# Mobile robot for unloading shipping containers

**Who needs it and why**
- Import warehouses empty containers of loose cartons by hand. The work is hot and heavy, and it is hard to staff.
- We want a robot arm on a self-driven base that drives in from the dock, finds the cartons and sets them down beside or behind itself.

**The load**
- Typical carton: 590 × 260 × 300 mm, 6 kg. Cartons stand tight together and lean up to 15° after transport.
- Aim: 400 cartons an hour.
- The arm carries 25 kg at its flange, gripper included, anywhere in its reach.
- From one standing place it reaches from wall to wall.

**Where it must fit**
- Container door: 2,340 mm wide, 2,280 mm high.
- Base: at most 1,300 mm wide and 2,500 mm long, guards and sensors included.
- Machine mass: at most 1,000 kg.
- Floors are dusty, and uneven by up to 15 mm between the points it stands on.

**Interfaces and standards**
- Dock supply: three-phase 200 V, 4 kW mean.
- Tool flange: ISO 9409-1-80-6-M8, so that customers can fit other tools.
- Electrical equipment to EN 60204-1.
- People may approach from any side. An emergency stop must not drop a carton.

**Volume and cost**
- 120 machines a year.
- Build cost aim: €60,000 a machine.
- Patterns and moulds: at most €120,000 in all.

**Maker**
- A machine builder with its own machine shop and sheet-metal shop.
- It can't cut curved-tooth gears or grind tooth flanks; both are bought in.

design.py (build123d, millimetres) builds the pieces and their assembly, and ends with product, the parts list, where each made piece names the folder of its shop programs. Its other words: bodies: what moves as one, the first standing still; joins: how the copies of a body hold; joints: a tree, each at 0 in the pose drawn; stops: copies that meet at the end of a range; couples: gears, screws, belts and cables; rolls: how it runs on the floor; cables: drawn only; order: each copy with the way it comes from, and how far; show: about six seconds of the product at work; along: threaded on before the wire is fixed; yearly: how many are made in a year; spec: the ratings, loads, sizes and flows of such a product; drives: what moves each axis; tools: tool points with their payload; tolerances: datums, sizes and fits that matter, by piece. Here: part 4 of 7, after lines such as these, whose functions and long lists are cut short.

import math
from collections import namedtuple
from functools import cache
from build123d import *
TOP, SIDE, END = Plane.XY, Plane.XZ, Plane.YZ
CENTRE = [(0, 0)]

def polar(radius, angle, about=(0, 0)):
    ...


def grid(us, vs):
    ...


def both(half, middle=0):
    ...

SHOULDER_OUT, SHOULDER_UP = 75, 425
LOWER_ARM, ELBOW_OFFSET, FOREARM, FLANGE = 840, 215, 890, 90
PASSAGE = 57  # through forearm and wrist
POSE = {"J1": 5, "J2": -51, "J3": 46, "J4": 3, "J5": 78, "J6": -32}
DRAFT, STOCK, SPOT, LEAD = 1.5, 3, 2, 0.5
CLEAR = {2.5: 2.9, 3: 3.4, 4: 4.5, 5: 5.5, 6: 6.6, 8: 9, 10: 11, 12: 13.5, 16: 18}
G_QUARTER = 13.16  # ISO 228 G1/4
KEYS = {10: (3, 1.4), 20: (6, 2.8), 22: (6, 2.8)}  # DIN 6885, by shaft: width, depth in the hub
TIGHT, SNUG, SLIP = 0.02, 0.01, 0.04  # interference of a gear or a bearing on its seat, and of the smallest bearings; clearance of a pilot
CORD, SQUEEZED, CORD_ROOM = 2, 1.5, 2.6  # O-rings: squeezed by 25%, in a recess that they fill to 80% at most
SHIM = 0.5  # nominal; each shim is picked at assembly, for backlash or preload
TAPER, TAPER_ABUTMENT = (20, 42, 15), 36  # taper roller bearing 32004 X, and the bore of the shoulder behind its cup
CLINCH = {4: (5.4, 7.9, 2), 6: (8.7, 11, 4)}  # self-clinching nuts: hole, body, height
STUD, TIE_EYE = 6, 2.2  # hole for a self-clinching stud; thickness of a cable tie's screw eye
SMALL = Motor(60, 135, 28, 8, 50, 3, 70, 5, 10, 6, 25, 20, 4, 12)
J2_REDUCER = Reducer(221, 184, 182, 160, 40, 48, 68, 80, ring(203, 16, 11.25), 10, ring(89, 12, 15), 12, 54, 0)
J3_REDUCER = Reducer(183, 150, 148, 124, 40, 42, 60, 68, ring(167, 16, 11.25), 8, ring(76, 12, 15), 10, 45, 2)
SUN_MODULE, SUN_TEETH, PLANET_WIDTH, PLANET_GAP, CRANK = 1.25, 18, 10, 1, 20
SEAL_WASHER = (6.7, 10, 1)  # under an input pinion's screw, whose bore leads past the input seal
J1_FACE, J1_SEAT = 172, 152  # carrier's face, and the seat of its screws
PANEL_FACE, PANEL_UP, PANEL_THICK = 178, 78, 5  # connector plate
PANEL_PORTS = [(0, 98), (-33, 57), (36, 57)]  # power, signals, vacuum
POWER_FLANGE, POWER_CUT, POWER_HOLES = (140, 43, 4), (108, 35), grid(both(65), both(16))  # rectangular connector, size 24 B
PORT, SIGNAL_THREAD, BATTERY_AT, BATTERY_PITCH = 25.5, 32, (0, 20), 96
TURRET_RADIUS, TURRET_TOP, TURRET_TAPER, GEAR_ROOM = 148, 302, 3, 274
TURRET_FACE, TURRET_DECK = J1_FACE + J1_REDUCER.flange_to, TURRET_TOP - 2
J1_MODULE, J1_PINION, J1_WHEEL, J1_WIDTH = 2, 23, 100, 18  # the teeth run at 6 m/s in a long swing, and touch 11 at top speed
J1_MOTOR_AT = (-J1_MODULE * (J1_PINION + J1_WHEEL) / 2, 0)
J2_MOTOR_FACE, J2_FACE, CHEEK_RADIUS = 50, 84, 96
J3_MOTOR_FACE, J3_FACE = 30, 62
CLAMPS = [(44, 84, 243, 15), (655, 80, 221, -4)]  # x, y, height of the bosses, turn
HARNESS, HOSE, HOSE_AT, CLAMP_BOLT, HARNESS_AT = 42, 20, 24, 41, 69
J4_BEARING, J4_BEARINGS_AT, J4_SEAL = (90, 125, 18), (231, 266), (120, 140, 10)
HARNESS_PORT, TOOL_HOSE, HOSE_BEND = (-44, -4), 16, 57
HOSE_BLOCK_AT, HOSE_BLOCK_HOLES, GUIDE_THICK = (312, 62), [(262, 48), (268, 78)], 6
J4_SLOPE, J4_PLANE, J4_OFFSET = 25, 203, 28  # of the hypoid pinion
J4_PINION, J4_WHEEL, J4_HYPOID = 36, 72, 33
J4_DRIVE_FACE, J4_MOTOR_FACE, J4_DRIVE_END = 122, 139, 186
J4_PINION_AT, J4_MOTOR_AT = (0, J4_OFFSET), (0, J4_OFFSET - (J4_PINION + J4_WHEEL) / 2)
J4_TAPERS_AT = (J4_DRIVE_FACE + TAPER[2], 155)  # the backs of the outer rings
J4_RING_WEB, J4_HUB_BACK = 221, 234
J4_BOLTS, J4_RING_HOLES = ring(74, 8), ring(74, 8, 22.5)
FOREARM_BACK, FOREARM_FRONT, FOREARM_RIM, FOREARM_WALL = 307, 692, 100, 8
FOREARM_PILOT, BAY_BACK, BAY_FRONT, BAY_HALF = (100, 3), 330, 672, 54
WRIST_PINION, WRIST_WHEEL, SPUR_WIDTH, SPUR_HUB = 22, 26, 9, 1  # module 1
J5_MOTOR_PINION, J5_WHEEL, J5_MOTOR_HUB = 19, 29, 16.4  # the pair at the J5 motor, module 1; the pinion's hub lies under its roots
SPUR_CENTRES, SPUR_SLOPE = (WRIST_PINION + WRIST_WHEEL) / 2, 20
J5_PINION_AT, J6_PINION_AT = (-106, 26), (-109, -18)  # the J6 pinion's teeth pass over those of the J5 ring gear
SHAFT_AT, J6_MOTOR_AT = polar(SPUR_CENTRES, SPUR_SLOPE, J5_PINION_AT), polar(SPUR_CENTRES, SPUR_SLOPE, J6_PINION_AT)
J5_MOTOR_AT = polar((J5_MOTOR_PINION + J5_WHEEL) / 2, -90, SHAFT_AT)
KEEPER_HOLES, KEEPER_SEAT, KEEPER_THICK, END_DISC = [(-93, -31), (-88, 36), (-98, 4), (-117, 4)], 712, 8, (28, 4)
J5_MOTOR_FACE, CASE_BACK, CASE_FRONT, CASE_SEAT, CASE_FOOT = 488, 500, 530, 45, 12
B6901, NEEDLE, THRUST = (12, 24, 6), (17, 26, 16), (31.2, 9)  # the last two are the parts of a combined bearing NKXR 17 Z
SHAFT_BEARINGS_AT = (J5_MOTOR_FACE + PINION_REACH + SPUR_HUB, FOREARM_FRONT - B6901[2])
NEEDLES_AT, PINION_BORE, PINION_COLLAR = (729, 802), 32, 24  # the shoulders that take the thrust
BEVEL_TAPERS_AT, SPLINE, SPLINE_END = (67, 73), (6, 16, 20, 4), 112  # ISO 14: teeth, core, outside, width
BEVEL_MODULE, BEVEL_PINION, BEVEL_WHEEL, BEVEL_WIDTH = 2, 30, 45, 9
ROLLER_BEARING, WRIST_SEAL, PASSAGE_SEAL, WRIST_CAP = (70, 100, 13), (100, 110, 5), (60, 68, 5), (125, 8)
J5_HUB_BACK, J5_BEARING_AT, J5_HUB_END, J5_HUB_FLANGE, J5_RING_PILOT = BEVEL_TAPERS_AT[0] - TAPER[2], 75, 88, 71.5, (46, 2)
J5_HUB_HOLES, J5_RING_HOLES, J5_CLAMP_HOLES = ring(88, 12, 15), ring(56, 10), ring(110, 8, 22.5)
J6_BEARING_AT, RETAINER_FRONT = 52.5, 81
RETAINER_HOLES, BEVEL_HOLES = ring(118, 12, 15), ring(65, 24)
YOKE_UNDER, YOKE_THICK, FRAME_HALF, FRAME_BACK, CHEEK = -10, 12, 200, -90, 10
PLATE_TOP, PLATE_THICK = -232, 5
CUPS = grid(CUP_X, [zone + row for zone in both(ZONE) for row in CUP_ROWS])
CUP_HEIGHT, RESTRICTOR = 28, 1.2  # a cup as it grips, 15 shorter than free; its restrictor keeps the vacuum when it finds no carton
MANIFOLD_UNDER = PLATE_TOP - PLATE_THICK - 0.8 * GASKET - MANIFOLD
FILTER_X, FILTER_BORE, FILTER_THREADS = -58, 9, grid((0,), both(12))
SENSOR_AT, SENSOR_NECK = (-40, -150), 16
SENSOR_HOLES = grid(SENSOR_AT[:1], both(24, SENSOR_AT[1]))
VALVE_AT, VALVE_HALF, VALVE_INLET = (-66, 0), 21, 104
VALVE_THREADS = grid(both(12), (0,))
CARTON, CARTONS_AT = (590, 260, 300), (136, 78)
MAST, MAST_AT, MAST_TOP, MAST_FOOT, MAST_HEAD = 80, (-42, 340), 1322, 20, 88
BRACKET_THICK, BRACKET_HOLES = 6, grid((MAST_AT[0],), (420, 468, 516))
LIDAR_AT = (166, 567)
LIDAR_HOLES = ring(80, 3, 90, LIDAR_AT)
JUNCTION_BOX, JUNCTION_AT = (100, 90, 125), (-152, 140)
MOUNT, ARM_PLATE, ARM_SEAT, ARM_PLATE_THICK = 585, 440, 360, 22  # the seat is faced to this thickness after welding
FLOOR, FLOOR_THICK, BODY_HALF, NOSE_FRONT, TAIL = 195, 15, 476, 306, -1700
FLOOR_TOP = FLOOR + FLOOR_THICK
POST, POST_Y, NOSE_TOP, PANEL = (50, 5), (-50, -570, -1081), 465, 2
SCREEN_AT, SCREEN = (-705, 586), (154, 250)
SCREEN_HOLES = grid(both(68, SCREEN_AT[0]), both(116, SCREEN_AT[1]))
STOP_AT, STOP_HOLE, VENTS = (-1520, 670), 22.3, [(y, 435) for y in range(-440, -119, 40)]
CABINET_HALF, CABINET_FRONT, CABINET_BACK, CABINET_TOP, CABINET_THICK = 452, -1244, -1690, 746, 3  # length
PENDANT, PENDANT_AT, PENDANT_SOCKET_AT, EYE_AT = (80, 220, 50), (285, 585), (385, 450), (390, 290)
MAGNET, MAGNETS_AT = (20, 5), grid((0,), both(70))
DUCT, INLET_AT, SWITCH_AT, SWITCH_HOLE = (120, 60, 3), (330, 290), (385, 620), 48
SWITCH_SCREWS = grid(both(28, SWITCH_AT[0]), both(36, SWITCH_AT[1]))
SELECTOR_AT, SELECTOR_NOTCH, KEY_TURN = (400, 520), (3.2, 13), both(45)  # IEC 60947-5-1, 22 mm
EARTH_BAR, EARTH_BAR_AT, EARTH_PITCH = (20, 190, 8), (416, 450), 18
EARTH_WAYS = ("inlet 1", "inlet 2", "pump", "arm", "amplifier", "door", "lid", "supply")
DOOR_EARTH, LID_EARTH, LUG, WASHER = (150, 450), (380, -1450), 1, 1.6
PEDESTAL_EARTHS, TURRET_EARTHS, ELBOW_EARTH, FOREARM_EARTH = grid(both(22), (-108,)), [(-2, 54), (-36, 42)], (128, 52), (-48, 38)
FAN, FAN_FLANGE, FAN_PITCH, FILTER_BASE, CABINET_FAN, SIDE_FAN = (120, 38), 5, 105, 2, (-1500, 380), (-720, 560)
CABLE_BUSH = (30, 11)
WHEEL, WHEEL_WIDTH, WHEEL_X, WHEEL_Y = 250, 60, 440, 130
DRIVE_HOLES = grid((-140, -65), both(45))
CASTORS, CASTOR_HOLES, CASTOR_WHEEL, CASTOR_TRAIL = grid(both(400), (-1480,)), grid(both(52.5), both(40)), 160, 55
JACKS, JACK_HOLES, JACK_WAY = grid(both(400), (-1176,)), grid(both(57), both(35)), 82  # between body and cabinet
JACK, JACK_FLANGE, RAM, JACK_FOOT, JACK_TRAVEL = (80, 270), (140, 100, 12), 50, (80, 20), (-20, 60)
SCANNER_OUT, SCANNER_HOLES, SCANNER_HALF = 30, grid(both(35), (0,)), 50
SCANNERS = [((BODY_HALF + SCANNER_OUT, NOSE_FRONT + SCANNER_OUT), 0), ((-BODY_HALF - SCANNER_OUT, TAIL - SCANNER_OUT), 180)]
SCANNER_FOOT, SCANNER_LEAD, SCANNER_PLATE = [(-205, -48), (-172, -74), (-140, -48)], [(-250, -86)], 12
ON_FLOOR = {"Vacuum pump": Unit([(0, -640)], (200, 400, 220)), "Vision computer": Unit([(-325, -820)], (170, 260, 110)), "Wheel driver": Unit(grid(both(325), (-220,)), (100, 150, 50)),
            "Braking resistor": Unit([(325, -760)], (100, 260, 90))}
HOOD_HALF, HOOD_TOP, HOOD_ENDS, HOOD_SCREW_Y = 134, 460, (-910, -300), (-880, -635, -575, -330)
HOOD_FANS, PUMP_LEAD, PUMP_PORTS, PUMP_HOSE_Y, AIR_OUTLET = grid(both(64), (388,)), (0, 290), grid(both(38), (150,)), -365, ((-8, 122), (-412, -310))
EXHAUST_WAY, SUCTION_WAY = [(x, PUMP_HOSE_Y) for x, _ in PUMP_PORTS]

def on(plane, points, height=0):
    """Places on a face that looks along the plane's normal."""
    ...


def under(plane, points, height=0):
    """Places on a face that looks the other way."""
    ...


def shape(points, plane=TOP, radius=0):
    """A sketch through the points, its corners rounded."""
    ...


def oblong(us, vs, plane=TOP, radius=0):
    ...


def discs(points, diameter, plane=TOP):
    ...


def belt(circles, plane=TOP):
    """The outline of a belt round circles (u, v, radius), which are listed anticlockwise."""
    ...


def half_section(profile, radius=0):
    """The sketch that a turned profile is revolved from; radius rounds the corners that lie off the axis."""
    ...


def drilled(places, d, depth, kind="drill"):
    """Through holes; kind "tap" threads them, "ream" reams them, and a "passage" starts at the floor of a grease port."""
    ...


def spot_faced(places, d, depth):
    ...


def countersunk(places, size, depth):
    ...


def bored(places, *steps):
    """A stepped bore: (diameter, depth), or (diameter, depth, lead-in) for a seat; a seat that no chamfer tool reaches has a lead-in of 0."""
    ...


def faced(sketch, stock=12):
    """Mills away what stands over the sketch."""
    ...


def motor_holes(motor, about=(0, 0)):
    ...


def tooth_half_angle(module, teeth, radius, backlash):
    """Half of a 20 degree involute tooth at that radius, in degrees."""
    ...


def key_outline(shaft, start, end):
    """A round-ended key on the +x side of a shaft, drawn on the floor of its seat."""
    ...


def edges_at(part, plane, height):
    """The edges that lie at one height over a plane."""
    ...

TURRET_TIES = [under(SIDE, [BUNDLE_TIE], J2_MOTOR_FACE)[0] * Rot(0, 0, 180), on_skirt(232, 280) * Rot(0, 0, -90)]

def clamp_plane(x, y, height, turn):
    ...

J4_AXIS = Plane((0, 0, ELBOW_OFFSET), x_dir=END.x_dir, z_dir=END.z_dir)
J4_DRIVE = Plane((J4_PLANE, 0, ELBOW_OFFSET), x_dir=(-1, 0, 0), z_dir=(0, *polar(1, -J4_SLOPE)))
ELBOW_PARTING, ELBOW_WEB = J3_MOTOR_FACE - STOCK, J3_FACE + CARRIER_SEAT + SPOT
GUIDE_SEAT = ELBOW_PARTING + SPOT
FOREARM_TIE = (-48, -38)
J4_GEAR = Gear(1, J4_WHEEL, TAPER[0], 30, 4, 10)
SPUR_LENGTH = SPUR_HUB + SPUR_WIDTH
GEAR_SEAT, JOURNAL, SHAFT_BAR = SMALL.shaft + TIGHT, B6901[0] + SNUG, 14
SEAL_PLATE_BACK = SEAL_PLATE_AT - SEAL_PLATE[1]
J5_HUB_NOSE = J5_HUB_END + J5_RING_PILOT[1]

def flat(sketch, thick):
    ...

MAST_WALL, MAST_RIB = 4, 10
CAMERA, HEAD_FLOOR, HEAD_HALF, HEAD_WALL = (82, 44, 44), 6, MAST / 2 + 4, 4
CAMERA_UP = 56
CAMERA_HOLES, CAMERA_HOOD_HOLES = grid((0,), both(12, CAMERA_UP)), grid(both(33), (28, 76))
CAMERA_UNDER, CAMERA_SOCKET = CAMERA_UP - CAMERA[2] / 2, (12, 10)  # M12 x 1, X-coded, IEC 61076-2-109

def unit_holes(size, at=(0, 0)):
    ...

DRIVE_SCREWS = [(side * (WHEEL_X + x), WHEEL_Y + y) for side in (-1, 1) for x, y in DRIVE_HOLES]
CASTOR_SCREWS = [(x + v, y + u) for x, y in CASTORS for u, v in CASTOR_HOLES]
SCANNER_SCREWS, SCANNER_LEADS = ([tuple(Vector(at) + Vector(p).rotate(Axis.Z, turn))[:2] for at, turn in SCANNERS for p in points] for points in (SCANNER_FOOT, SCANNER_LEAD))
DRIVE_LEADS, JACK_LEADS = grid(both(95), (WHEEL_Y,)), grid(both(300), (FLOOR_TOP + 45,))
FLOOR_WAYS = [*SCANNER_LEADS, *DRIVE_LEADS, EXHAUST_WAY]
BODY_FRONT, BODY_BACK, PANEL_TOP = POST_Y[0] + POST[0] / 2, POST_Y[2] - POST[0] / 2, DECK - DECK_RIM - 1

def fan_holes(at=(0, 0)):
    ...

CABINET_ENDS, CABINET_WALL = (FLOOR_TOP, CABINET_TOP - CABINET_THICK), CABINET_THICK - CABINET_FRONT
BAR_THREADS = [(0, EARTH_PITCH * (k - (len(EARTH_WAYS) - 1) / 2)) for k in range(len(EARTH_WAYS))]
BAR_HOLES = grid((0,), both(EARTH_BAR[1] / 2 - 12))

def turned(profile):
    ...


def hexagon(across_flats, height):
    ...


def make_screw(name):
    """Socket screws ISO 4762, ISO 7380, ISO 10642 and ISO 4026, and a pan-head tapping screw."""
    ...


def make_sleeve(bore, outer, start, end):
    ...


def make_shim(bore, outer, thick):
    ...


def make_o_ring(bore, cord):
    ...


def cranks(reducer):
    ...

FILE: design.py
# The lapped hypoid pairs are drawn as their pitch faces. A gear maker supplies them, as the shop has no hypoid generator
J4_PINION_END, J5_RING_WEB, J6_RING_WEB = J4_TAPERS_AT[1] + TAPER[2] + SHIM, J5_HUB_END + 5, J5_HUB_END + 12
J5_RING_FACE, J6_RING_FACE = (-y - 7.3 for y, _ in (J5_PINION_AT, J6_PINION_AT))
J4_WHEEL_AT, BEVEL_END = J4_DRIVE_FACE - SHIM, J5_HUB_END + SHIM


def make_j4_hypoid_pinion():
    seat, wheel = TAPER[0], J4_WHEEL_AT - J4_GEAR.hub_length - J4_GEAR.width
    with BuildPart() as pinion:
        revolve(half_section([(0, 54), (17, 54, 1), (20, 76), (17, 78), (17, wheel - 6), (24, wheel - 3), (24, wheel), (seat + TIGHT, wheel), (seat + TIGHT, J4_WHEEL_AT),
                              (seat + SNUG, J4_WHEEL_AT), (seat + SNUG, J4_PINION_END, 0.3), (0, J4_PINION_END)]), Axis.Z)
        extrude(key_outline(seat, wheel + 1, J4_WHEEL_AT - 1), amount=KEYS[seat][0])
        spot_faced(on(TOP, CENTRE, J4_PINION_END), 6, 14)
    return pinion.part


def make_j4_ring_gear():
    face, bearing = J4_PLANE + 10.3, J4_BEARINGS_AT[0] - SHIM
    with BuildPart() as gear:
        revolve(half_section([(PASSAGE, J4_RING_WEB, 1), (90, J4_RING_WEB), (90, SEAL_PLATE_BACK - 1, 1), (WRIST_SEAL[0], SEAL_PLATE_BACK - 1, 1), (WRIST_SEAL[0], face + 4), (116, face + 4),
                              (120, face), (160, face, 1), (160, bearing - 4, 1), (100, bearing - 4), (100, bearing), (J4_BEARING[0] - SLIP, bearing),
                              (J4_BEARING[0] - SLIP, J4_HUB_BACK, LEAD), (PASSAGE, J4_HUB_BACK)]), Axis.Z)
        drilled(under(TOP, J4_BOLTS, J4_RING_WEB), CLEAR[8], J4_HUB_BACK - J4_RING_WEB)
        drilled(under(TOP, J4_RING_HOLES, J4_RING_WEB), CLEAR[5], J4_HUB_BACK - J4_RING_WEB)
    return gear.part


WRIST_WHEEL_AT = FOREARM_FRONT + SPUR_HUB + SPUR_LENGTH
COLLAR_ENDS = NEEDLES_AT[0] + THRUST[1] + SHIM, NEEDLES_AT[1] - THRUST[1] - SHIM


def make_wrist_hypoid_pinion(head):
    """Its ground shank is the needles' raceway, and is thicker than the tips of its teeth, 16.4."""
    shank, end = NEEDLE[0], NEEDLES_AT[1] + NEEDLE[2] + 1
    with BuildPart() as pinion:
        revolve(half_section([(0, WRIST_WHEEL_AT - SPUR_LENGTH), (GEAR_SEAT, WRIST_WHEEL_AT - SPUR_LENGTH, LEAD), (GEAR_SEAT, WRIST_WHEEL_AT), (shank, WRIST_WHEEL_AT, LEAD), (shank, COLLAR_ENDS[0]),
                              (PINION_COLLAR, COLLAR_ENDS[0]), (PINION_COLLAR, COLLAR_ENDS[1]), (shank, COLLAR_ENDS[1]), (shank, end),
                              (11, head - 2), (14, head), (13, head + 16, 1), (0, head + 16)]), Axis.Z)
        extrude(key_outline(SMALL.shaft, WRIST_WHEEL_AT - 9, WRIST_WHEEL_AT - 1), amount=KEYS[SMALL.shaft][0])
    return pinion.part


def make_j5_ring_gear():
    with BuildPart() as gear:
        revolve(half_section([(43, J5_HUB_NOSE + 0.3), (J5_RING_PILOT[0], J5_HUB_NOSE + 0.3), (J5_RING_PILOT[0], J5_HUB_END),
                              (81, J5_HUB_END), (85, J5_HUB_END + 1), (86, J5_RING_WEB), (117, J5_RING_WEB), (117, J5_RING_FACE, 1), (88, J5_RING_FACE),
                              (82, J5_RING_FACE - 3), (81, J5_RING_WEB), (43, J5_RING_WEB)]), Axis.Z)
        countersunk(on(TOP, J5_RING_HOLES, J5_RING_WEB), 5, J5_RING_WEB - J5_HUB_END)
    return gear.part


def spline_section(tight=0):
    """Straight-sided, centred on its core."""
    teeth, core, outer, width = SPLINE
    with BuildSketch(TOP.offset(J5_HUB_END)) as sketch:
        with PolarLocations(core / 2, teeth):
            Rectangle(core / 2, width)
        Circle(outer / 2 - 5 * tight, mode=Mode.INTERSECT)
        Circle((core + tight) / 2)
    return sketch.sketch


def make_j6_ring_gear():
    with BuildPart() as gear:
        revolve(half_section([(0, BEVEL_END), (34, BEVEL_END, LEAD), (34, J5_RING_WEB + 1), (79, J5_RING_WEB + 1), (79, J6_RING_FACE, 1), (54, J6_RING_FACE), (50, J6_RING_WEB),
                              (32, J6_RING_WEB, 2), (32, SPLINE_END, LEAD), (0, SPLINE_END)]), Axis.Z)
        extrude(spline_section(), amount=SPLINE_END - J5_HUB_END, mode=Mode.SUBTRACT)
    return gear.part


def bevel_point(teeth, mate, rise, scale=1.0):
    """(diameter, z) of a point so far over the pitch cone at the heel; the apex is the origin."""
    cone = math.atan2(teeth, mate)
    return scale * (BEVEL_MODULE * teeth + 2 * rise * math.cos(cone)), scale * (BEVEL_MODULE * mate / 2 - rise * math.sin(cone))


BEVEL_TOE = 1 - BEVEL_WIDTH / (BEVEL_MODULE * math.hypot(BEVEL_PINION, BEVEL_WHEEL) / 2)


def bevel_rim(teeth, mate):
    deep = -2 * BEVEL_MODULE
    return [bevel_point(teeth, mate, deep, BEVEL_TOE), bevel_point(teeth, mate, BEVEL_MODULE, BEVEL_TOE), bevel_point(teeth, mate, BEVEL_MODULE), bevel_point(teeth, mate, deep)]


def bevel_gaps(teeth, mate):
    virtual, flank = teeth / math.cos(math.atan2(teeth, mate)), []
    for rise in (BEVEL_MODULE * k for k in (-1.25, -0.6, 0, 0.6, 1.2)):
        half = tooth_half_angle(BEVEL_MODULE, virtual, BEVEL_MODULE * virtual / 2 + rise, 0.15) * virtual / teeth
        d, z = bevel_point(teeth, mate, rise)
        flank.append(Vector(*polar(d / 2, 180 / teeth - half), z))
    ends = []
    for scale in (BEVEL_TOE - 0.08, 1.08):  # two plane cuts across the gap
        cone = Vector(teeth, 0, mate).normalized()
        points = [p * (scale * BEVEL_MODULE * math.hypot(teeth, mate) / 2 / p.dot(cone)) for p in flank + [Vector(p.X, -p.Y, p.Z) for p in flank[::-1]]]
        ends.append(Wire.make_polygon(points))
    with PolarLocations(0, teeth, 180 / teeth):
        add(Solid.make_loft(ends, ruled=True), mode=Mode.SUBTRACT)


def make_j6_bevel_pinion():
    rim, shoulder = bevel_rim(BEVEL_PINION, BEVEL_WHEEL), J5_HUB_BACK - SHIM
    with BuildPart() as gear:
        revolve(half_section([(0, rim[0][1]), *rim, (50, 50), (END_DISC[0], 50), (END_DISC[0], shoulder), (TAPER[0] + SNUG, shoulder), (TAPER[0] + SNUG, J5_HUB_END), (0, J5_HUB_END)]), Axis.Z)
        extrude(spline_section(TIGHT), amount=SPLINE_END - J5_HUB_END)
        bevel_gaps(BEVEL_PINION, BEVEL_WHEEL)
        spot_faced(on(TOP, CENTRE, SPLINE_END), 6, 14)
    return gear.part


BEVEL_WEB = J6_BEARING_AT - 4


def make_j6_bevel_wheel():
    rim = bevel_rim(BEVEL_WHEEL, BEVEL_PINION)
    with BuildPart() as gear:
        revolve(half_section([*rim, (81, 38), (81, J6_BEARING_AT), (PASSAGE_SEAL[0] + SLIP, J6_BEARING_AT, 0.3), (PASSAGE_SEAL[0] + SLIP, BEVEL_WEB), (rim[0][0], BEVEL_WEB)]), Axis.Z)
        bevel_gaps(BEVEL_WHEEL, BEVEL_PINION)
        drilled(under(TOP, BEVEL_HOLES, BEVEL_WEB), CLEAR[2.5], J6_BEARING_AT - BEVEL_WEB)
    return gear.part


def make_cup_fitting():
    with BuildPart() as fitting:
        extrude(hexagon(17, 0), amount=-6)
        revolve(half_section([(0, 9.5), (G_QUARTER, 9.5, 0.8), (G_QUARTER, -1), (11, -1), (11, -14), (0, -14)]), Axis.Z)
        bored(under(TOP, CENTRE, -14), (6, 21), (RESTRICTOR, 24))
    return fitting.part


def make_suction_cup():
    outside = [(16.6, -6), (16.6, -13), (46, -16), (46, -20), (31, -22.5), (50, 0.8 - CUP_HEIGHT), (50, -CUP_HEIGHT)]
    return turned(outside + [(47, -CUP_HEIGHT), (26, -23.2), (26, -21.8), (42, -19), (42, -17.2), (11, -14), (11, -6)])


FILTER_PORT, FILTER_RING, VALVE_HEIGHT = 155, 11, 188
VALVE_PORT, VALVE_FACE = on(END, [(0, VALVE_INLET)], VALVE_HALF), VALVE_AT[0] + VALVE_HALF


def make_vacuum_filter():
    with BuildPart() as unit:
        revolve(half_section([(FILTER_BORE, 0), (50, 0, 3), (50, 59), (44, 61), (44, 137), (50, 139), (50, 181, 3), (24, 181), (24, 190, 2), (0, 190),
                              (0, 175), (38, 175), (38, 14), (FILTER_BORE, 14)]), Axis.Z)
        spot_faced(under(TOP, CENTRE), FILTER_RING + 2 * CORD, SQUEEZED)
        spot_faced(under(TOP, FILTER_THREADS), 4, 11)
        drilled(on(SIDE, [(0, FILTER_PORT)], 26), 12.2, 10)
    return unit.part


def make_valve_block():
    with BuildPart() as block:
        extrude(oblong(both(18), both(17), radius=2), amount=VALVE_HEIGHT)
        for k in range(4):  # two vacuum valves and two blow-off valves
            extrude(oblong(both(VALVE_HALF), both(20), TOP.offset(54 + 34 * k), 3), amount=29)
        spot_faced(under(TOP, VALVE_THREADS), 5, 12)
        spot_faced(VALVE_PORT, 16, 26)
        extrude(discs(CENTRE, 10, TOP.offset(VALVE_INLET)), amount=FILTER_PORT - VALVE_INLET, mode=Mode.SUBTRACT)
        drilled(on(SIDE, [(FILTER_X - VALVE_AT[0], FILTER_PORT)], 20), 12.2, 40)
    return block.part


UNION_AXIS = Plane((0, 0, -VALVE_FACE), z_dir=(0, 1, 0))


def make_rotary_union_body():
    """An elbow that screws into the valve block. Its spindle lies on the J6 axis, so that J6 doesn't twist the hose."""
    axis = Axis(UNION_AXIS.origin, UNION_AXIS.z_dir)
    with BuildPart() as body:
        revolve(half_section([(0, -10), (16, -10, 1), (16, -VALVE_FACE), (0, -VALVE_FACE)]), Axis.Z)
        extrude(hexagon(22, 0), amount=6)
        revolve(UNION_AXIS.location * half_section([(0, -12), (28, -12, 2), (28, 24, 1), (0, 24)]), axis)
        revolve(UNION_AXIS.location * half_section([(0, -7), (14, -7), (14, 10), (18.1, 10), (18.1, 14), (22.1, 17), (18.1, 20), (18.1, 24), (0, 24)]), axis, mode=Mode.SUBTRACT)
        drilled(under(TOP, CENTRE, -10), 11, 10 - VALVE_FACE)
    return body.part


def make_rotary_union_spindle():
    return turned([(11, 10.1), (18, 10.1), (18, 14), (22, 17), (18, 20), (18, 25), (24, 25), (24, 44, 1), (TOOL_HOSE + 0.2, 44), (TOOL_HOSE + 0.2, 28), (11, 28)])


SENSOR_THICK = 16


def make_vacuum_sensor():
    with BuildPart() as sensor:
        extrude(oblong(both(18, SENSOR_AT[0]), both(32, SENSOR_AT[1]), radius=4), amount=SENSOR_THICK)
        extrude(discs([SENSOR_AT], SENSOR_NECK), amount=-CHEEK - 2)  # takes its lead and two tubes
        drilled(on(TOP, SENSOR_HOLES, SENSOR_THICK), CLEAR[4], SENSOR_THICK)
    return sensor.part


def make_carton():
    with BuildPart() as carton:
        Box(*CARTON)
        fillet(carton.edges(), 4)
        Box(*(size - 10 for size in CARTON), mode=Mode.SUBTRACT)
        faced(oblong(both(CARTON[0]), both(1.5), TOP.offset(CARTON[2] / 2 - 1)))  # the flaps' taped seam
    return carton.part


def make_camera():
    with BuildPart() as camera:
        extrude(oblong(both(CAMERA[1] / 2), both(CAMERA[2] / 2, CAMERA_UP), END.offset(-MAST / 2), 3), amount=CAMERA[0])
        spot_faced(on(END, [(0, CAMERA_UP)], CAMERA[0] - MAST / 2), 30, 3)
        spot_faced(under(END, CAMERA_HOLES, -MAST / 2), 4, 8)
        extrude(discs(CENTRE, CAMERA_SOCKET[0], TOP.offset(CAMERA_UNDER)), amount=-CAMERA_SOCKET[1])
    return camera.part


PLUG_LENGTH, PLUG_THREAD, PLUG_UP = 46, 8, CAMERA_UNDER - 2


def make_camera_plug():
    return turned([(CAMERA_SOCKET[0], 0), (16, 0, LEAD), (16, -13, LEAD), (14, -13), (14, -34), (10, -PLUG_LENGTH), (0, -PLUG_LENGTH), (0, -PLUG_THREAD), (CAMERA_SOCKET[0], -PLUG_THREAD)])


LIDAR_THREADS = under(TOP, [(x - LIDAR_AT[0], z - LIDAR_AT[1]) for x, z in LIDAR_HOLES])


def make_lidar():
    with BuildPart() as lidar:
        extrude(belt([(-2, 12, 60), (40, -2, 38)]), amount=40)
        fillet(edges_at(lidar, TOP, 40), 4)
        extrude(oblong((-76, -30), (-44, 70), radius=5), amount=36)
        revolve(half_section([(0, 40), (76, 40), (72, 47), (46, 47), (44, 54, 2), (26, 54), (24, 51), (0, 51)]), Axis.Z)
        extrude(discs([polar(50, angle, (-2, 12)) for angle in (20, 55, 90, 125, 160, 200)] + [(66, 0), (52, -24)], 10, TOP.offset(39)), amount=5)
        spot_faced(LIDAR_THREADS, 6, 12)
    return lidar.part


GLAND_FLATS, POWER_HOOD, TRUNKS = {25: 30, 32: 36}, 100, [(-24, 18), (24, 15)]


@cache
def make_bulkhead(bore, thread=25):
    """A round connector, gland or hose union with a thread of 1.5 pitch."""
    with BuildPart() as part:
        revolve(half_section([(0, -14), (thread, -14, 1), (thread, 0), (thread + 2, 0), (thread + 2, 30, 2), (0, 30)]), Axis.Z)
        extrude(hexagon(GLAND_FLATS[thread], 0), amount=5)
        drilled(on(TOP, CENTRE, 30), bore, 44)
    return part.part


def make_bulkhead_nut(thread=25):
    return flat(hexagon(GLAND_FLATS[thread], 0) - discs(CENTRE, thread), 5)


def make_power_connector():
    """Housing and hood, with a gland for each of the two trunk cables; the contacts are not drawn."""
    wide, high, thick = POWER_FLANGE
    with BuildPart() as connector:
        extrude(oblong(both(wide / 2), both(high / 2), radius=4), amount=thick)
        extrude(oblong(both(60), both(high / 2), radius=5), amount=POWER_HOOD - 14)
        fillet(edges_at(connector, TOP, POWER_HOOD - 14), 3)
        extrude(oblong(both(POWER_CUT[0] / 2 - 1), both(POWER_CUT[1] / 2 - 1), radius=4), amount=-14)
        for x, d in TRUNKS:
            extrude(discs([(x, 0)], d + 12), amount=POWER_HOOD)
            drilled(on(TOP, [(x, 0)], POWER_HOOD), d + 0.2, POWER_HOOD + 14)
        drilled(on(TOP, POWER_HOLES, thick), CLEAR[4], thick)
    return connector.part


def make_battery_box():
    with BuildPart() as box:
        extrude(oblong(both(BATTERY_PITCH / 2 + 6), both(17), radius=4), amount=3)
        extrude(oblong(both(BATTERY_PITCH / 2 - 8), both(17), radius=4), amount=34)
        drilled(on(TOP, grid(both(BATTERY_PITCH / 2), (0,)), 3), CLEAR[4], 3)
    return box.part


BREAKER_THREADS = on(TOP, [(x - SWITCH_AT[0], z - SWITCH_AT[1]) for x, z in SWITCH_SCREWS])


def make_main_switch():
    with BuildPart() as switch:
        extrude(oblong(both(36), both(45), radius=3), amount=-76)
        revolve(half_section([(0, 0), (SWITCH_HOLE - 1, 0), (SWITCH_HOLE - 1, 10, 1), (0, 10)]), Axis.Z)
        extrude(oblong(both(5), both(20), TOP.offset(10), 4), amount=18)
        spot_faced(BREAKER_THREADS, 4, 10)
    return switch.part


def make_eye_bolt():
    """Takes the pull of the mains lead, which a spring reel on the dock keeps taut and off the floor."""
    with BuildPart() as bolt:
        with Locations(on(END, [(0, 18)])):
            Torus(14, 4)
        revolve(half_section([(0, -13), (6, -13, 0.6), (6, 0), (20, 0), (20, 3), (14, 6), (0, 6)]), Axis.Z)
    return bolt.part


def make_pendant():
    wide, long, thick = PENDANT
    with BuildPart() as pendant:
        extrude(oblong(both(wide / 2), both(long / 2), radius=14), amount=thick)
        fillet(edges_at(pendant, TOP, thick), 6)
        faced(oblong(both(28), (-10, 50), TOP.offset(thick - 1), 2))
        spot_faced(under(TOP, MAGNETS_AT), MAGNET[0] + 0.1, MAGNET[1])
        extrude(discs(grid((-20, 0, 20), (-35, -58, -81)), 14, TOP.offset(thick)), amount=2)
        with Locations((0, 80, thick - 14)):
            add(make_stop_button_head())
    return pendant.part


def make_magnet():
    return flat(discs(CENTRE, MAGNET[0]), MAGNET[1])


def make_earth_bar():
    wide, long, thick = EARTH_BAR
    return flat(oblong(both(wide / 2), both(long / 2), radius=2) - discs(BAR_THREADS, 6) - discs(BAR_HOLES, CLEAR[6]), thick)


def make_earth_lug():
    return flat(belt([(0, 0, 6), (16, 0, 3)]) - discs(CENTRE, 6.4), LUG)


@cache
def make_nut(size):
    """ISO 10511, with a nylon insert."""
    flats, high, collar = {4: (7, 3.2, 5), 6: (10, 5.2, 7)}[size]
    with BuildPart() as nut:
        extrude(hexagon(flats, 0), amount=high)
        revolve(half_section([(0, high), (0.94 * flats, high), (0.8 * flats, collar), (0, collar)]), Axis.Z)
        drilled(under(TOP, CENTRE), size, collar)
    return nut.part


@cache
def make_clinch_nut(size):
    shank, body, high = CLINCH[size]
    return turned([(size, -0.9), (shank, -0.9), (shank, 0), (body, 0), (body, high), (size, high)])


@cache
def make_stud(d, length):
    return turned([(0, 0), (d, 0), (d, length, 0.6), (0, length)])


def make_washer(size):
    bore, outer, thick = {4: (4.3, 9, 0.8), 6: (6.4, 12, WASHER), 8: (8.4, 16, WASHER)}[size]
    return make_sleeve(bore, outer, 0, thick)


def make_sealing_washer():
    """A steel ring with a rubber lip bonded into it, drawn as one ring, tightened."""
    bore, outer, thick = SEAL_WASHER
    return make_sleeve(bore, outer, 0, thick)


def tie_centre(bundle):
    return bundle / 2 + 14, bundle / 2 + 6.7


def make_cable_tie(bundle):
    """The bundle runs along the y axis."""
    r, (eye, wall) = bundle / 2, tie_centre(bundle)
    loop = lambda radius: discs(CENTRE, 2 * radius, SIDE) + oblong((-radius, 0), (-radius, 0), SIDE)
    with BuildPart() as tie:
        extrude(oblong((-wall, 11.8 - wall), both(6.4), TOP.offset(-r), 2.4), amount=-7.6)
        extrude(oblong(both(1.6, -r - 0.8), both(4.1), TOP.offset(-r)) - oblong(both(0.8, -r - 0.8), both(3.8), TOP.offset(-r)), amount=-7.6, mode=Mode.SUBTRACT)
        extrude(loop(r + 1.6) - loop(r), amount=3.8, both=True)
        extrude(discs([(0, -eye)], 12.8, END.offset(-wall)) + oblong(both(4.5), (-eye, 7.4 - eye), END.offset(-wall)), amount=TIE_EYE)
        drilled(under(END, [(0, -eye)], -wall), 6.4, TIE_EYE)
    return tie.part


@cache
def make_cable_bush():
    hole, length = CABLE_BUSH
    return turned([(hole - 6, 2, 1), (hole + 6, 2, 1), (hole + 6, 0), (hole + 0.4, 0), (hole + 0.4, -length, 1), (hole - 6, -length)])


@cache
def make_fan_frame():
    side, deep = FAN
    with BuildPart() as frame:
        extrude([oblong(both(side / 2), both(side / 2), TOP.offset(z), 6).face() for z in (0, deep - FAN_FLANGE)], amount=FAN_FLANGE)
        extrude(discs(CENTRE, side - 0.4), amount=deep)
        drilled(under(TOP, CENTRE), side - 4.4, deep)
        extrude(discs(CENTRE, 54) + oblong(both(side / 2 - 1), both(2.3)) + oblong(both(2.3), both(side / 2 - 1)), amount=4.5)
        drilled(under(TOP, fan_holes()), 4.3, deep)
    return frame.part


@cache
def make_fan_rotor():
    middle = FAN[1] / 2 + 2
    with BuildPart() as blade:
        loft([shape([(-half - 1, middle - 14), (1 - half, middle - 14), (half + 1, middle + 14), (half - 1, middle + 14)], END.offset(out)) for out, half in ((22, 11), (51, 22))])
    with BuildPart() as rotor:
        revolve(half_section([(0, 4.6), (54, 4.6), (54, FAN[1] - 0.5, 2), (0, FAN[1] - 0.5)]), Axis.Z)
        with PolarLocations(0, 5):
            add(blade.part)
    return rotor.part


def make_fan_filter():
    with BuildPart() as cassette:
        extrude(oblong(both(FAN[0] / 2 + 3), both(FAN[0] / 2 + 3), radius=6), amount=10)
        spot_faced(on(TOP, CENTRE, 10), FAN[0] - 6, 2)
        spot_faced(on(TOP, fan_holes(), 10), 9, 10 - FILTER_BASE)
        drilled(on(TOP, fan_holes(), FILTER_BASE), CLEAR[4], FILTER_BASE)
    return cassette.part


def make_grommet():
    return turned([(7, 2), (19, 2, 1), (19, 0), (16, 0), (16, -MAST_WALL), (17.5, -MAST_WALL), (15, -MAST_WALL - 2), (7, -MAST_WALL - 2)])


UNIT_FOOT = 2


def unit_foot(size):
    extrude(oblong(both(size[0] / 2), both(size[1] / 2 + 18), radius=3), amount=UNIT_FOOT)
    drilled(on(TOP, unit_holes(size), UNIT_FOOT), 7, UNIT_FOOT)


@cache
def make_electrical_unit(size):
    """A ribbed case on a mounting foot; its terminals are not drawn."""
    wide, long, high = size
    with BuildPart() as unit:
        extrude(oblong(both(wide / 2), both(long / 2), radius=3), amount=high)
        unit_foot(size)
        with Locations((0, 0, high)), GridLocations(16, 0, int(wide / 16) - 1, 1):
            Box(8, 0.7 * long, 8, mode=Mode.SUBTRACT)
    return unit.part


def make_junction_box():
    with BuildPart() as box:
        add(make_electrical_unit(JUNCTION_BOX))
        with Locations(under(END, [(26, 24)], -JUNCTION_BOX[0] / 2)):
            add(turned([(0, 0), (34, 0), (34, 22, 2), (24, 22), (24, 36), (14, 48), (0, 48)]))  # capped service socket
    return box.part


def make_vacuum_pump():
    size = wide, long, high = ON_FLOOR["Vacuum pump"].size
    with BuildPart() as pump:
        unit_foot(size)
        extrude(oblong(both(60), both(long / 2 - 30)), amount=high / 2)
        profile = [(0, -long / 2), (wide, -long / 2, 12), (wide, -30, 12), (130, -30), (130, -10), (165, -10, 6), (165, long / 2, 20), (0, long / 2)]
        revolve(on(SIDE, [(0, high - wide / 2)])[0] * half_section(profile), Axis((0, 0, high - wide / 2), (0, 1, 0)))
        spot_faced(under(SIDE, PUMP_PORTS, -long / 2), HOSE + 0.2, 20)
    return pump.part


DRIVE_TOP = FLOOR - WHEEL / 2


def make_wheel_drive():
    with BuildPart() as drive:
        revolve(END.location * half_section([(0, -160), (120, -160, 4), (120, -WHEEL_WIDTH / 2 - 6, 4), (0, -WHEEL_WIDTH / 2 - 6)]), Axis.X)
        extrude(oblong((-155, -50), both(60), TOP.offset(20), 6), amount=DRIVE_TOP - 20)
        extrude(oblong(both(40), both(40), END.offset(-375), 10), amount=217)
        spot_faced(on(TOP, DRIVE_HOLES, DRIVE_TOP), 10, 20)
        revolve(END.location * half_section([(0, -90.1), (60.1, -90.1), (60.1, -69.9), (45.1, -69.9), (45.1, 0), (0, 0)]), Axis.X, mode=Mode.SUBTRACT)
    return drive.part

def make_drive_wheel():
    half = WHEEL_WIDTH / 2
    with BuildPart() as wheel:
        revolve(END.location * half_section([(0, -90), (60, -90), (60, -70), (45, -70), (45, -half), (90, -half), (96, -10), (196, -10), (202, -half), (WHEEL, -half, 5), (WHEEL, half, 5),
                                             (202, half), (196, 10), (96, 10), (90, half), (0, half)]), Axis.X)
    return wheel.part


CASTOR_PLATE, CASTOR_AXLE = 4, (-CASTOR_TRAIL, CASTOR_WHEEL / 2 - FLOOR)


def make_castor_plate():
    with BuildPart() as plate:
        extrude(oblong(both(70), both(55), radius=10), amount=-CASTOR_PLATE)
        drilled(on(TOP, CASTOR_HOLES), CLEAR[10], CASTOR_PLATE)
        revolve(half_section([(0, -1), (62, -1), (80, -10.9), (14, -10.9), (14, -22.1), (22, -22.1), (15, -26), (0, -26)]), Axis.Z)  # upper race and king pin
    return plate.part


def make_castor_fork():
    with BuildPart() as fork:
        extrude(belt([(*CASTOR_AXLE, 16), (38, -23, 5), (-38, -23, 5)], SIDE), amount=33.5, both=True)
        extrude(oblong(both(29.5), (-FLOOR, -22), END), amount=100, both=True, mode=Mode.SUBTRACT)
        revolve(half_section([(0, -18), (86, -18), (80, -11), (0, -11)]), Axis.Z)
        drilled(on(TOP, CENTRE), 14.2, 23)
        extrude(discs([CASTOR_AXLE], 12, SIDE), amount=40, both=True)
    return fork.part


def make_castor_wheel():
    half = [(12.2, 29.3), (25.6, 29.3), (25.6, 8), (105.6, 8), (105.6, 18.8), (121.6, 18.8), (121.6, 20), (CASTOR_WHEEL, 20)]
    with BuildPart() as wheel:
        revolve(on(SIDE, [CASTOR_AXLE])[0] * half_section(half + [(d, -z) for d, z in half[::-1]]), Axis((CASTOR_AXLE[0], 0, CASTOR_AXLE[1]), SIDE.z_dir))
        fillet(wheel.edges().filter_by(GeomType.CIRCLE).group_by(SortBy.RADIUS)[-1], 6.4)
    return wheel.part


RAM_COLLAR, RAM_GUIDE = (RAM + 10, 250, 270), JACK_FOOT[1] + JACK_TRAVEL[1] + 5


def make_jack_body():
    """Heights count from the ground. Motor, brake, ball screw and switches are not drawn."""
    (side, high), (long, wide, thick), (collar, low, top) = JACK, JACK_FLANGE, RAM_COLLAR
    with BuildPart() as body:
        extrude(oblong(both(long / 2), both(wide / 2), TOP.offset(FLOOR_TOP), 10), amount=thick)
        extrude(oblong(both(side / 2), both(side / 2), TOP.offset(FLOOR_TOP), 10), amount=high)
        revolve(half_section([(0, RAM_GUIDE), (side, RAM_GUIDE, 2), (side, FLOOR_TOP), (0, FLOOR_TOP)]), Axis.Z)
        ends = low + JACK_TRAVEL[0], top + JACK_TRAVEL[1]
        revolve(half_section([(0, RAM_GUIDE), (RAM + 0.1, RAM_GUIDE), (RAM + 0.1, ends[0]), (collar + 0.1, ends[0]), (collar + 0.1, ends[1]), (0, ends[1])]), Axis.Z, mode=Mode.SUBTRACT)
        drilled(on(TOP, JACK_HOLES, FLOOR_TOP + thick), CLEAR[10], thick)
        extrude(hexagon(8, FLOOR_TOP + high), amount=-12, mode=Mode.SUBTRACT)  # winds it by hand
    return body.part


def make_jack_ram():
    (foot, sole), (collar, low, top) = JACK_FOOT, RAM_COLLAR
    return turned([(0, 0), (foot, 0, 2), (foot, sole, 6), (RAM, sole), (RAM, low), (collar, low), (collar, top), (0, top)])


def make_safety_scanner():
    with BuildPart() as scanner:
        extrude(oblong(both(SCANNER_HALF), both(SCANNER_HALF), radius=12), amount=-45)
        revolve(half_section([(0, -44), (72, -44), (88, -80), (88, -86, 2), (0, -86)]), Axis.Z)
        spot_faced(on(TOP, SCANNER_HOLES), 6, 10)
    return scanner.part


def make_touch_panel():
    with BuildPart() as panel:
        extrude(oblong(both(SCREEN[0] / 2), both(SCREEN[1] / 2), radius=4), amount=3)
        extrude(oblong(both(SCREEN[0] / 2 - 16), both(SCREEN[1] / 2 - 16), radius=3), amount=-36)
        faced(oblong(both(SCREEN[0] / 2 - 16), both(SCREEN[1] / 2 - 18), TOP.offset(2), 2))
        drilled(on(TOP, [(y - SCREEN_AT[0], z - SCREEN_AT[1]) for y, z in SCREEN_HOLES], 3), CLEAR[4], 3)
    return panel.part


def make_stop_button_body():
    return turned([(0, -13), (22, -13), (22, 0), (29.5, 0), (29.5, 11, 1), (18.3, 11), (18.3, 5), (0, 5)])


def make_stop_button_head():
    return turned([(0, 10.2), (18.3, 10.2), (18.3, 20), (40, 20, 1.5), (40, 30), (34, 36.5), (21, 39), (0, 39)])


def make_stop_button_contacts():
    with BuildPart() as contacts:
        extrude(oblong(both(14.75), both(14.75), TOP.offset(-13), 2), amount=-6)
        extrude(oblong(both(10), both(19), TOP.offset(-19)), amount=-28)
    return contacts.part


SELECTOR_BEZEL = 30  # bezel diameter
SELECTOR_RIM = 9  # bezel height above the panel
SELECTOR_FACE = 19  # diameter of the turning part in the bezel
SELECTOR_TALL = 42  # highest point above the panel
SELECTOR_DRAWN = 0
SELECTOR_PANEL = 2  # panel thickness that the nut is drawn for
SELECTOR_BLOCKS = 2  # contact blocks, side by side
SELECTOR_DEPTH = 45  # depth behind the panel's front, without wires


def make_selector_head():
    with BuildPart() as head:
        with Locations((0, 0, SELECTOR_RIM / 2)):
            Cylinder(SELECTOR_BEZEL / 2, SELECTOR_RIM)
        chamfer(head.edges().group_by(Axis.Z)[-1], 1.5)
        with Locations((0, 0, -8)):
            Cylinder(11, 16)  # M22 barrel through the panel
        with Locations((0, 11.5, -0.4 * SELECTOR_PANEL)):
            Box(3, 2.4, 0.8 * SELECTOR_PANEL)  # lug that sits in the hole's notch
        with Locations((0, 0, SELECTOR_RIM / 2 + 1)):
            Cylinder(SELECTOR_FACE / 2 + 0.15, SELECTOR_RIM - 2, mode=Mode.SUBTRACT)  # pocket for the turning part
        with Locations((0, 0, -9)):
            Cylinder(8, 14, mode=Mode.SUBTRACT)
    return head.part


def make_selector_nut():
    with BuildPart() as nut:
        with Locations((0, 0, -SELECTOR_PANEL - 2.5)):
            Cylinder(14.3, 5)
            Cylinder(11, 5, mode=Mode.SUBTRACT)
            with PolarLocations(14.6, 12):
                Cylinder(1.2, 5, mode=Mode.SUBTRACT)  # grips for the ring spanner
    return nut.part


def make_selector_lock():
    with BuildPart() as lock:
        with Locations((0, 0, SELECTOR_RIM / 2 + 1.75)):
            Cylinder(SELECTOR_FACE / 2, SELECTOR_RIM - 0.5)
        chamfer(lock.edges().group_by(Axis.Z)[-1], 0.6)
        with Locations((0, 0, (SELECTOR_RIM + SELECTOR_TALL) / 2 - 6)):
            Box(2, 8, SELECTOR_TALL - SELECTOR_RIM - 12)  # the key's blade
        with BuildSketch(Plane.YZ):
            with Locations((0, SELECTOR_TALL - 10)):
                RectangleRounded(24, 20, 7)
            with Locations((0, SELECTOR_TALL - 5)):
                Circle(2.5, mode=Mode.SUBTRACT)  # for a key ring
        extrude(amount=1, both=True)
    return lock.part.rotate(Axis.Z, SELECTOR_DRAWN)


def make_selector_contacts():
    deep = SELECTOR_DEPTH - 20
    with BuildPart() as block:
        with Locations((0, 0, -16)):
            Box(30, 34, 8)  # carrier, clamped on the barrel
        with Locations((0, 0, -14)):
            Cylinder(11.05, 4, mode=Mode.SUBTRACT)
        with Locations((0, 0, -20 - deep / 2)):
            with GridLocations(20, 1, SELECTOR_BLOCKS, 1):
                Box(9.8, 40, deep)
        with Locations((0, 0, -SELECTOR_DEPTH)):
            with GridLocations(20, 30, SELECTOR_BLOCKS, 2):
                Cylinder(3.3, 8, mode=Mode.SUBTRACT)
        with Locations((0, 0, -SELECTOR_DEPTH + 3)):
            with GridLocations(20, 30, SELECTOR_BLOCKS, 2):
                Cylinder(2.9, 2)  # terminal screws
                with Locations((0, 0, -1)):
                    Box(5, 0.8, 1.2, mode=Mode.SUBTRACT)
        with Locations((0, 0, -SELECTOR_DEPTH + 8)):
            with GridLocations(20, 40, SELECTOR_BLOCKS, 2):
                Box(5, 8, 4, mode=Mode.SUBTRACT)  # wire entries
    return block.part


def make_standoff(size, length):
    return make_sleeve(size, 4.2, 0, length)


def make_hardware(name):
    kind, sizes = name.split()
    makers = {"ORING": make_o_ring, "SHIM": make_shim, "ISO10511": make_nut, "ISO7089": make_washer, "CLINCH": make_clinch_nut, "STUD": make_stud, "STANDOFF": make_standoff}
    return makers[kind](*map(float, sizes.lstrip("M").split("x"))) if kind in makers else make_screw(name)


# ================================================================ Where the pieces stand

FLIP, GROUND = Rot(180, 0, 0), Location()


def up(height):
    return Pos(0, 0, height)


def spin(angle):
    return Rot(0, 0, angle)


def at(plane, point=(0, 0), height=0):
    return on(plane, [point], height)[0]


def in_mesh(teeth, mate, bearing):
    """Turns a gear into its mate, which has a tooth on +x and sees it at that bearing."""
    return spin(bearing + 180 + (180 + bearing * mate) / teeth)


PEDESTAL = up(MOUNT)
TURRET = PEDESTAL * spin(POSE["J1"])
SHOULDER = TURRET * Pos(SHOULDER_OUT, 0, SHOULDER_UP) * Rot(0, POSE["J2"], 0)
ARM = SHOULDER * at(SIDE) * spin(90)
ELBOW = SHOULDER * up(LOWER_ARM) * Rot(0, POSE["J3"], 0)
FORE = ELBOW * up(ELBOW_OFFSET) * Rot(POSE["J4"], 0, 0)
TILT = FORE * Pos(FOREARM, 0, 0) * Rot(0, POSE["J5"], 0)
J6_FIXED = TILT * at(END)
J6_TURNING = J6_FIXED * spin(POSE["J6"])
TOOL = J6_TURNING * spin(90) * up(FLANGE) * FLIP

J1_UNIT, J2_UNIT, J3_UNIT = PEDESTAL * up(J1_FACE), TURRET * at(SIDE, (SHOULDER_OUT, SHOULDER_UP), J2_FACE), ELBOW * at(SIDE, height=J3_FACE)
J1_CASE, J2_CASE, J3_CASE = TURRET * up(J1_FACE), ARM * up(J2_FACE), ARM * Pos(LOWER_ARM, 0, J3_FACE)
J4_FIXED, J4_TURNING, J4_UNIT = ELBOW * at(J4_AXIS), FORE * at(END), ELBOW * at(J4_DRIVE)
J5_FIXED, J5_TURNING = FORE * at(SIDE, (FOREARM, 0)), TILT * at(SIDE)
J4_SHAFT, J5_SHAFT = J4_UNIT * Pos(*J4_PINION_AT), FORE * at(END, SHAFT_AT)
WRIST_SHAFTS = [FORE * at(END, J5_PINION_AT), FORE * at(END, J6_PINION_AT)]
J6_BEVEL = J5_TURNING * spin(-POSE["J6"] * BEVEL_WHEEL / BEVEL_PINION)

J1_MOTOR, J4_MOTOR = TURRET * at(TOP, J1_MOTOR_AT, TURRET_TOP) * FLIP * spin(-90), J4_UNIT * at(TOP, J4_MOTOR_AT, J4_MOTOR_FACE) * FLIP
J2_MOTOR, J3_MOTOR = J2_UNIT * up(J2_MOTOR_FACE - J2_FACE) * spin(180), J3_UNIT * up(J3_MOTOR_FACE - J3_FACE) * spin(90)
J5_MOTOR, J6_MOTOR = FORE * at(END, J5_MOTOR_AT, J5_MOTOR_FACE) * spin(-90), FORE * at(END, J6_MOTOR_AT, BAY_FRONT) * spin(-90)
J1_ROTOR, J2_ROTOR, J3_ROTOR = J1_MOTOR * spin(90 + 180 / J1_PINION), J2_MOTOR * spin(-180), J3_MOTOR * spin(-90)
J4_ROTOR = J4_MOTOR * spin(180 / J4_PINION)
J5_ROTOR, J6_ROTOR = J5_MOTOR * spin(90) * in_mesh(J5_MOTOR_PINION, J5_WHEEL, -90), J6_MOTOR * spin(90) * in_mesh(WRIST_PINION, WRIST_WHEEL, SPUR_SLOPE)
J5_PINION, J6_PINION = WRIST_SHAFTS[0] * in_mesh(WRIST_WHEEL, WRIST_PINION, SPUR_SLOPE + 180), WRIST_SHAFTS[1]


def planets(unit, reducer):
    return [unit * Pos(*centre) * in_mesh(reducer.planet, SUN_TEETH, 120 * k) for k, centre in enumerate(cranks(reducer))]


J2_CRANKS, J3_CRANKS = planets(J2_UNIT, J2_REDUCER), planets(J3_UNIT, J3_REDUCER)
J4_ROWS, J4_PINION_ROWS = [up(x) for x in J4_BEARINGS_AT], [J4_SHAFT * up(J4_TAPERS_AT[0]) * FLIP, J4_SHAFT * up(J4_TAPERS_AT[1])]
J5_SHAFT_ROWS, BEVEL_ROWS = [J5_SHAFT * up(x) for x in SHAFT_BEARINGS_AT], [J5_TURNING * up(BEVEL_TAPERS_AT[0]) * FLIP, J5_TURNING * up(BEVEL_TAPERS_AT[1])]
WRIST_PINION_ROWS = [shaft * row for shaft in WRIST_SHAFTS for row in (up(NEEDLES_AT[0]) * FLIP, up(NEEDLES_AT[1]))]
GUIDE = ELBOW * at(SIDE, height=GUIDE_SEAT - GUIDE_THICK)
CLAMP_SEATS = [ARM * clamp_plane(*clamp).location for clamp in CLAMPS]
CUP_SEATS = [TOOL * place for place in on(TOP, CUPS, MANIFOLD_UNDER)]
UNION = TOOL * Pos(*VALVE_AT, PLATE_TOP) * VALVE_PORT[0]
SPINDLE = UNION * UNION_AXIS.location
MAST_AXIS, BRACKET = TURRET * Pos(*MAST_AT), TURRET * at(SIDE, height=-MAST_AT[1] - MAST / 2 - BRACKET_THICK)
MAST_CROWN, CONNECTORS = MAST_AXIS * up(MAST_TOP), PEDESTAL * at(SIDE, height=PANEL_FACE)
LEFT_WALL, RIGHT_WALL = at(END, height=-BODY_HALF - PANEL), at(END, height=BODY_HALF)
REAR_WALL, DOOR, RACK = at(SIDE, height=-BODY_BACK), at(SIDE, height=-CABINET_BACK), at(SIDE, height=CABINET_WALL)
SOCKETS = [CONNECTORS * place for place in on(TOP, PANEL_PORTS, PANEL_THICK)]
INLET, PENDANT_SOCKET = DOOR * Pos(*INLET_AT), DOOR * Pos(*PENDANT_SOCKET_AT)
SELECTOR, BAR, HOOD_BACK = DOOR * Pos(*SELECTOR_AT), RACK * Pos(*EARTH_BAR_AT), at(SIDE, height=-HOOD_ENDS[0])
# Each earth wire has a lug and a screw or stud of its own: body and place
EARTHS = {
    **{f"bar {name}": ("base", BAR * Pos(*thread, EARTH_BAR[2]) * spin(180)) for name, thread in zip(EARTH_WAYS, BAR_THREADS)},
    "door": ("base", DOOR * Pos(*DOOR_EARTH) * FLIP), "lid": ("base", Pos(*LID_EARTH, CABINET_TOP - CABINET_THICK) * FLIP),
    **{f"pedestal {end}": ("base", PEDESTAL * Pos(*place, J1_SEAT) * FLIP * spin(-90)) for end, place in zip(("in", "out"), PEDESTAL_EARTHS)},
    **{f"turret {end}": ("turret", TURRET * Pos(*place, TURRET_DECK)) for end, place in zip(("in", "out"), TURRET_EARTHS)},
    "elbow": ("elbow", ELBOW * at(SIDE, ELBOW_EARTH, ELBOW_PARTING) * FLIP), "forearm": ("forearm", FORE * at(END, FOREARM_EARTH, BAY_BACK)),
}
# Cable grommets: the piece that each is pushed into, and its place
BUSHES = [*[("Floor plate", place) for place in on(TOP, FLOOR_WAYS, FLOOR_TOP)], *[("Cabinet", place) for place in under(SIDE, JACK_LEADS, -CABINET_FRONT)],
          ("Pump hood", at(TOP, SUCTION_WAY, HOOD_TOP)), ("Fan wall", HOOD_BACK * Pos(*PUMP_LEAD, PANEL)), ("Mast foot", MAST_AXIS * up(TURRET_TOP) * FLIP)]
TIES = [*(TURRET * place for place in TURRET_TIES), FORE * at(END, FOREARM_TIE, BAY_BACK) * spin(90)]
FANS = [at(END, CABINET_FAN, CABINET_HALF - CABINET_THICK) * FLIP, RIGHT_WALL * Pos(*SIDE_FAN) * FLIP, *[HOOD_BACK * place for place in under(TOP, HOOD_FANS)]]
FAN_WALLS = (CABINET_THICK + FILTER_BASE, PANEL + FILTER_BASE)
BUTTONS = [at(END, STOP_AT, -CABINET_HALF) * FLIP, at(END, STOP_AT, CABINET_HALF)]
AXLES = [Pos(-WHEEL_X, WHEEL_Y, WHEEL / 2) * spin(180), Pos(WHEEL_X, WHEEL_Y, WHEEL / 2)]
SWIVELS = [place * spin(90) for place in on(TOP, CASTORS, FLOOR)]
CASTOR_AXLES = [swivel * at(SIDE, CASTOR_AXLE) for swivel in SWIVELS]
SCANNER_SEATS = [at(TOP, place, FLOOR - SCANNER_PLATE) * spin(turn) for place, turn in SCANNERS]

Hardware = namedtuple("Hardware", "size body frame seats")


def motor_screws(size, body, frame, motor):
    return Hardware(size, body, frame, under(TOP, motor_holes(motor), -motor.flange))


def o_ring(bore, body, frame, face, points=CENTRE):
    """It lies in a recess on the +z side of the face."""
    return Hardware(f"ORING {bore}x{CORD}", body, frame, on(TOP, points, face + SQUEEZED / 2))


def over_lugs(*names):
    return [EARTHS[name][1] * up(LUG) for name in names]


def shims(bore, outer, body, frame, *heights):
    return Hardware(f"SHIM {bore}x{outer}x{SHIM}", body, frame, [up(height) for height in heights])


HARDWARE = {
    "Wheel drive screw": Hardware("ISO4762 M10x30", "base", GROUND, on(TOP, DRIVE_SCREWS, FLOOR_TOP)),
    "Castor screw": Hardware("ISO4762 M10x16", "base", GROUND, under(TOP, CASTOR_SCREWS, FLOOR - CASTOR_PLATE)),
    "Scanner screw": Hardware("ISO10642 M6x20", "base", GROUND, [seat * place for seat in SCANNER_SEATS for place in on(TOP, SCANNER_HOLES, SCANNER_PLATE)]),
    "Scanner bracket screw": Hardware("ISO4762 M10x25", "base", GROUND, under(TOP, SCANNER_SCREWS, FLOOR - SCANNER_PLATE)),
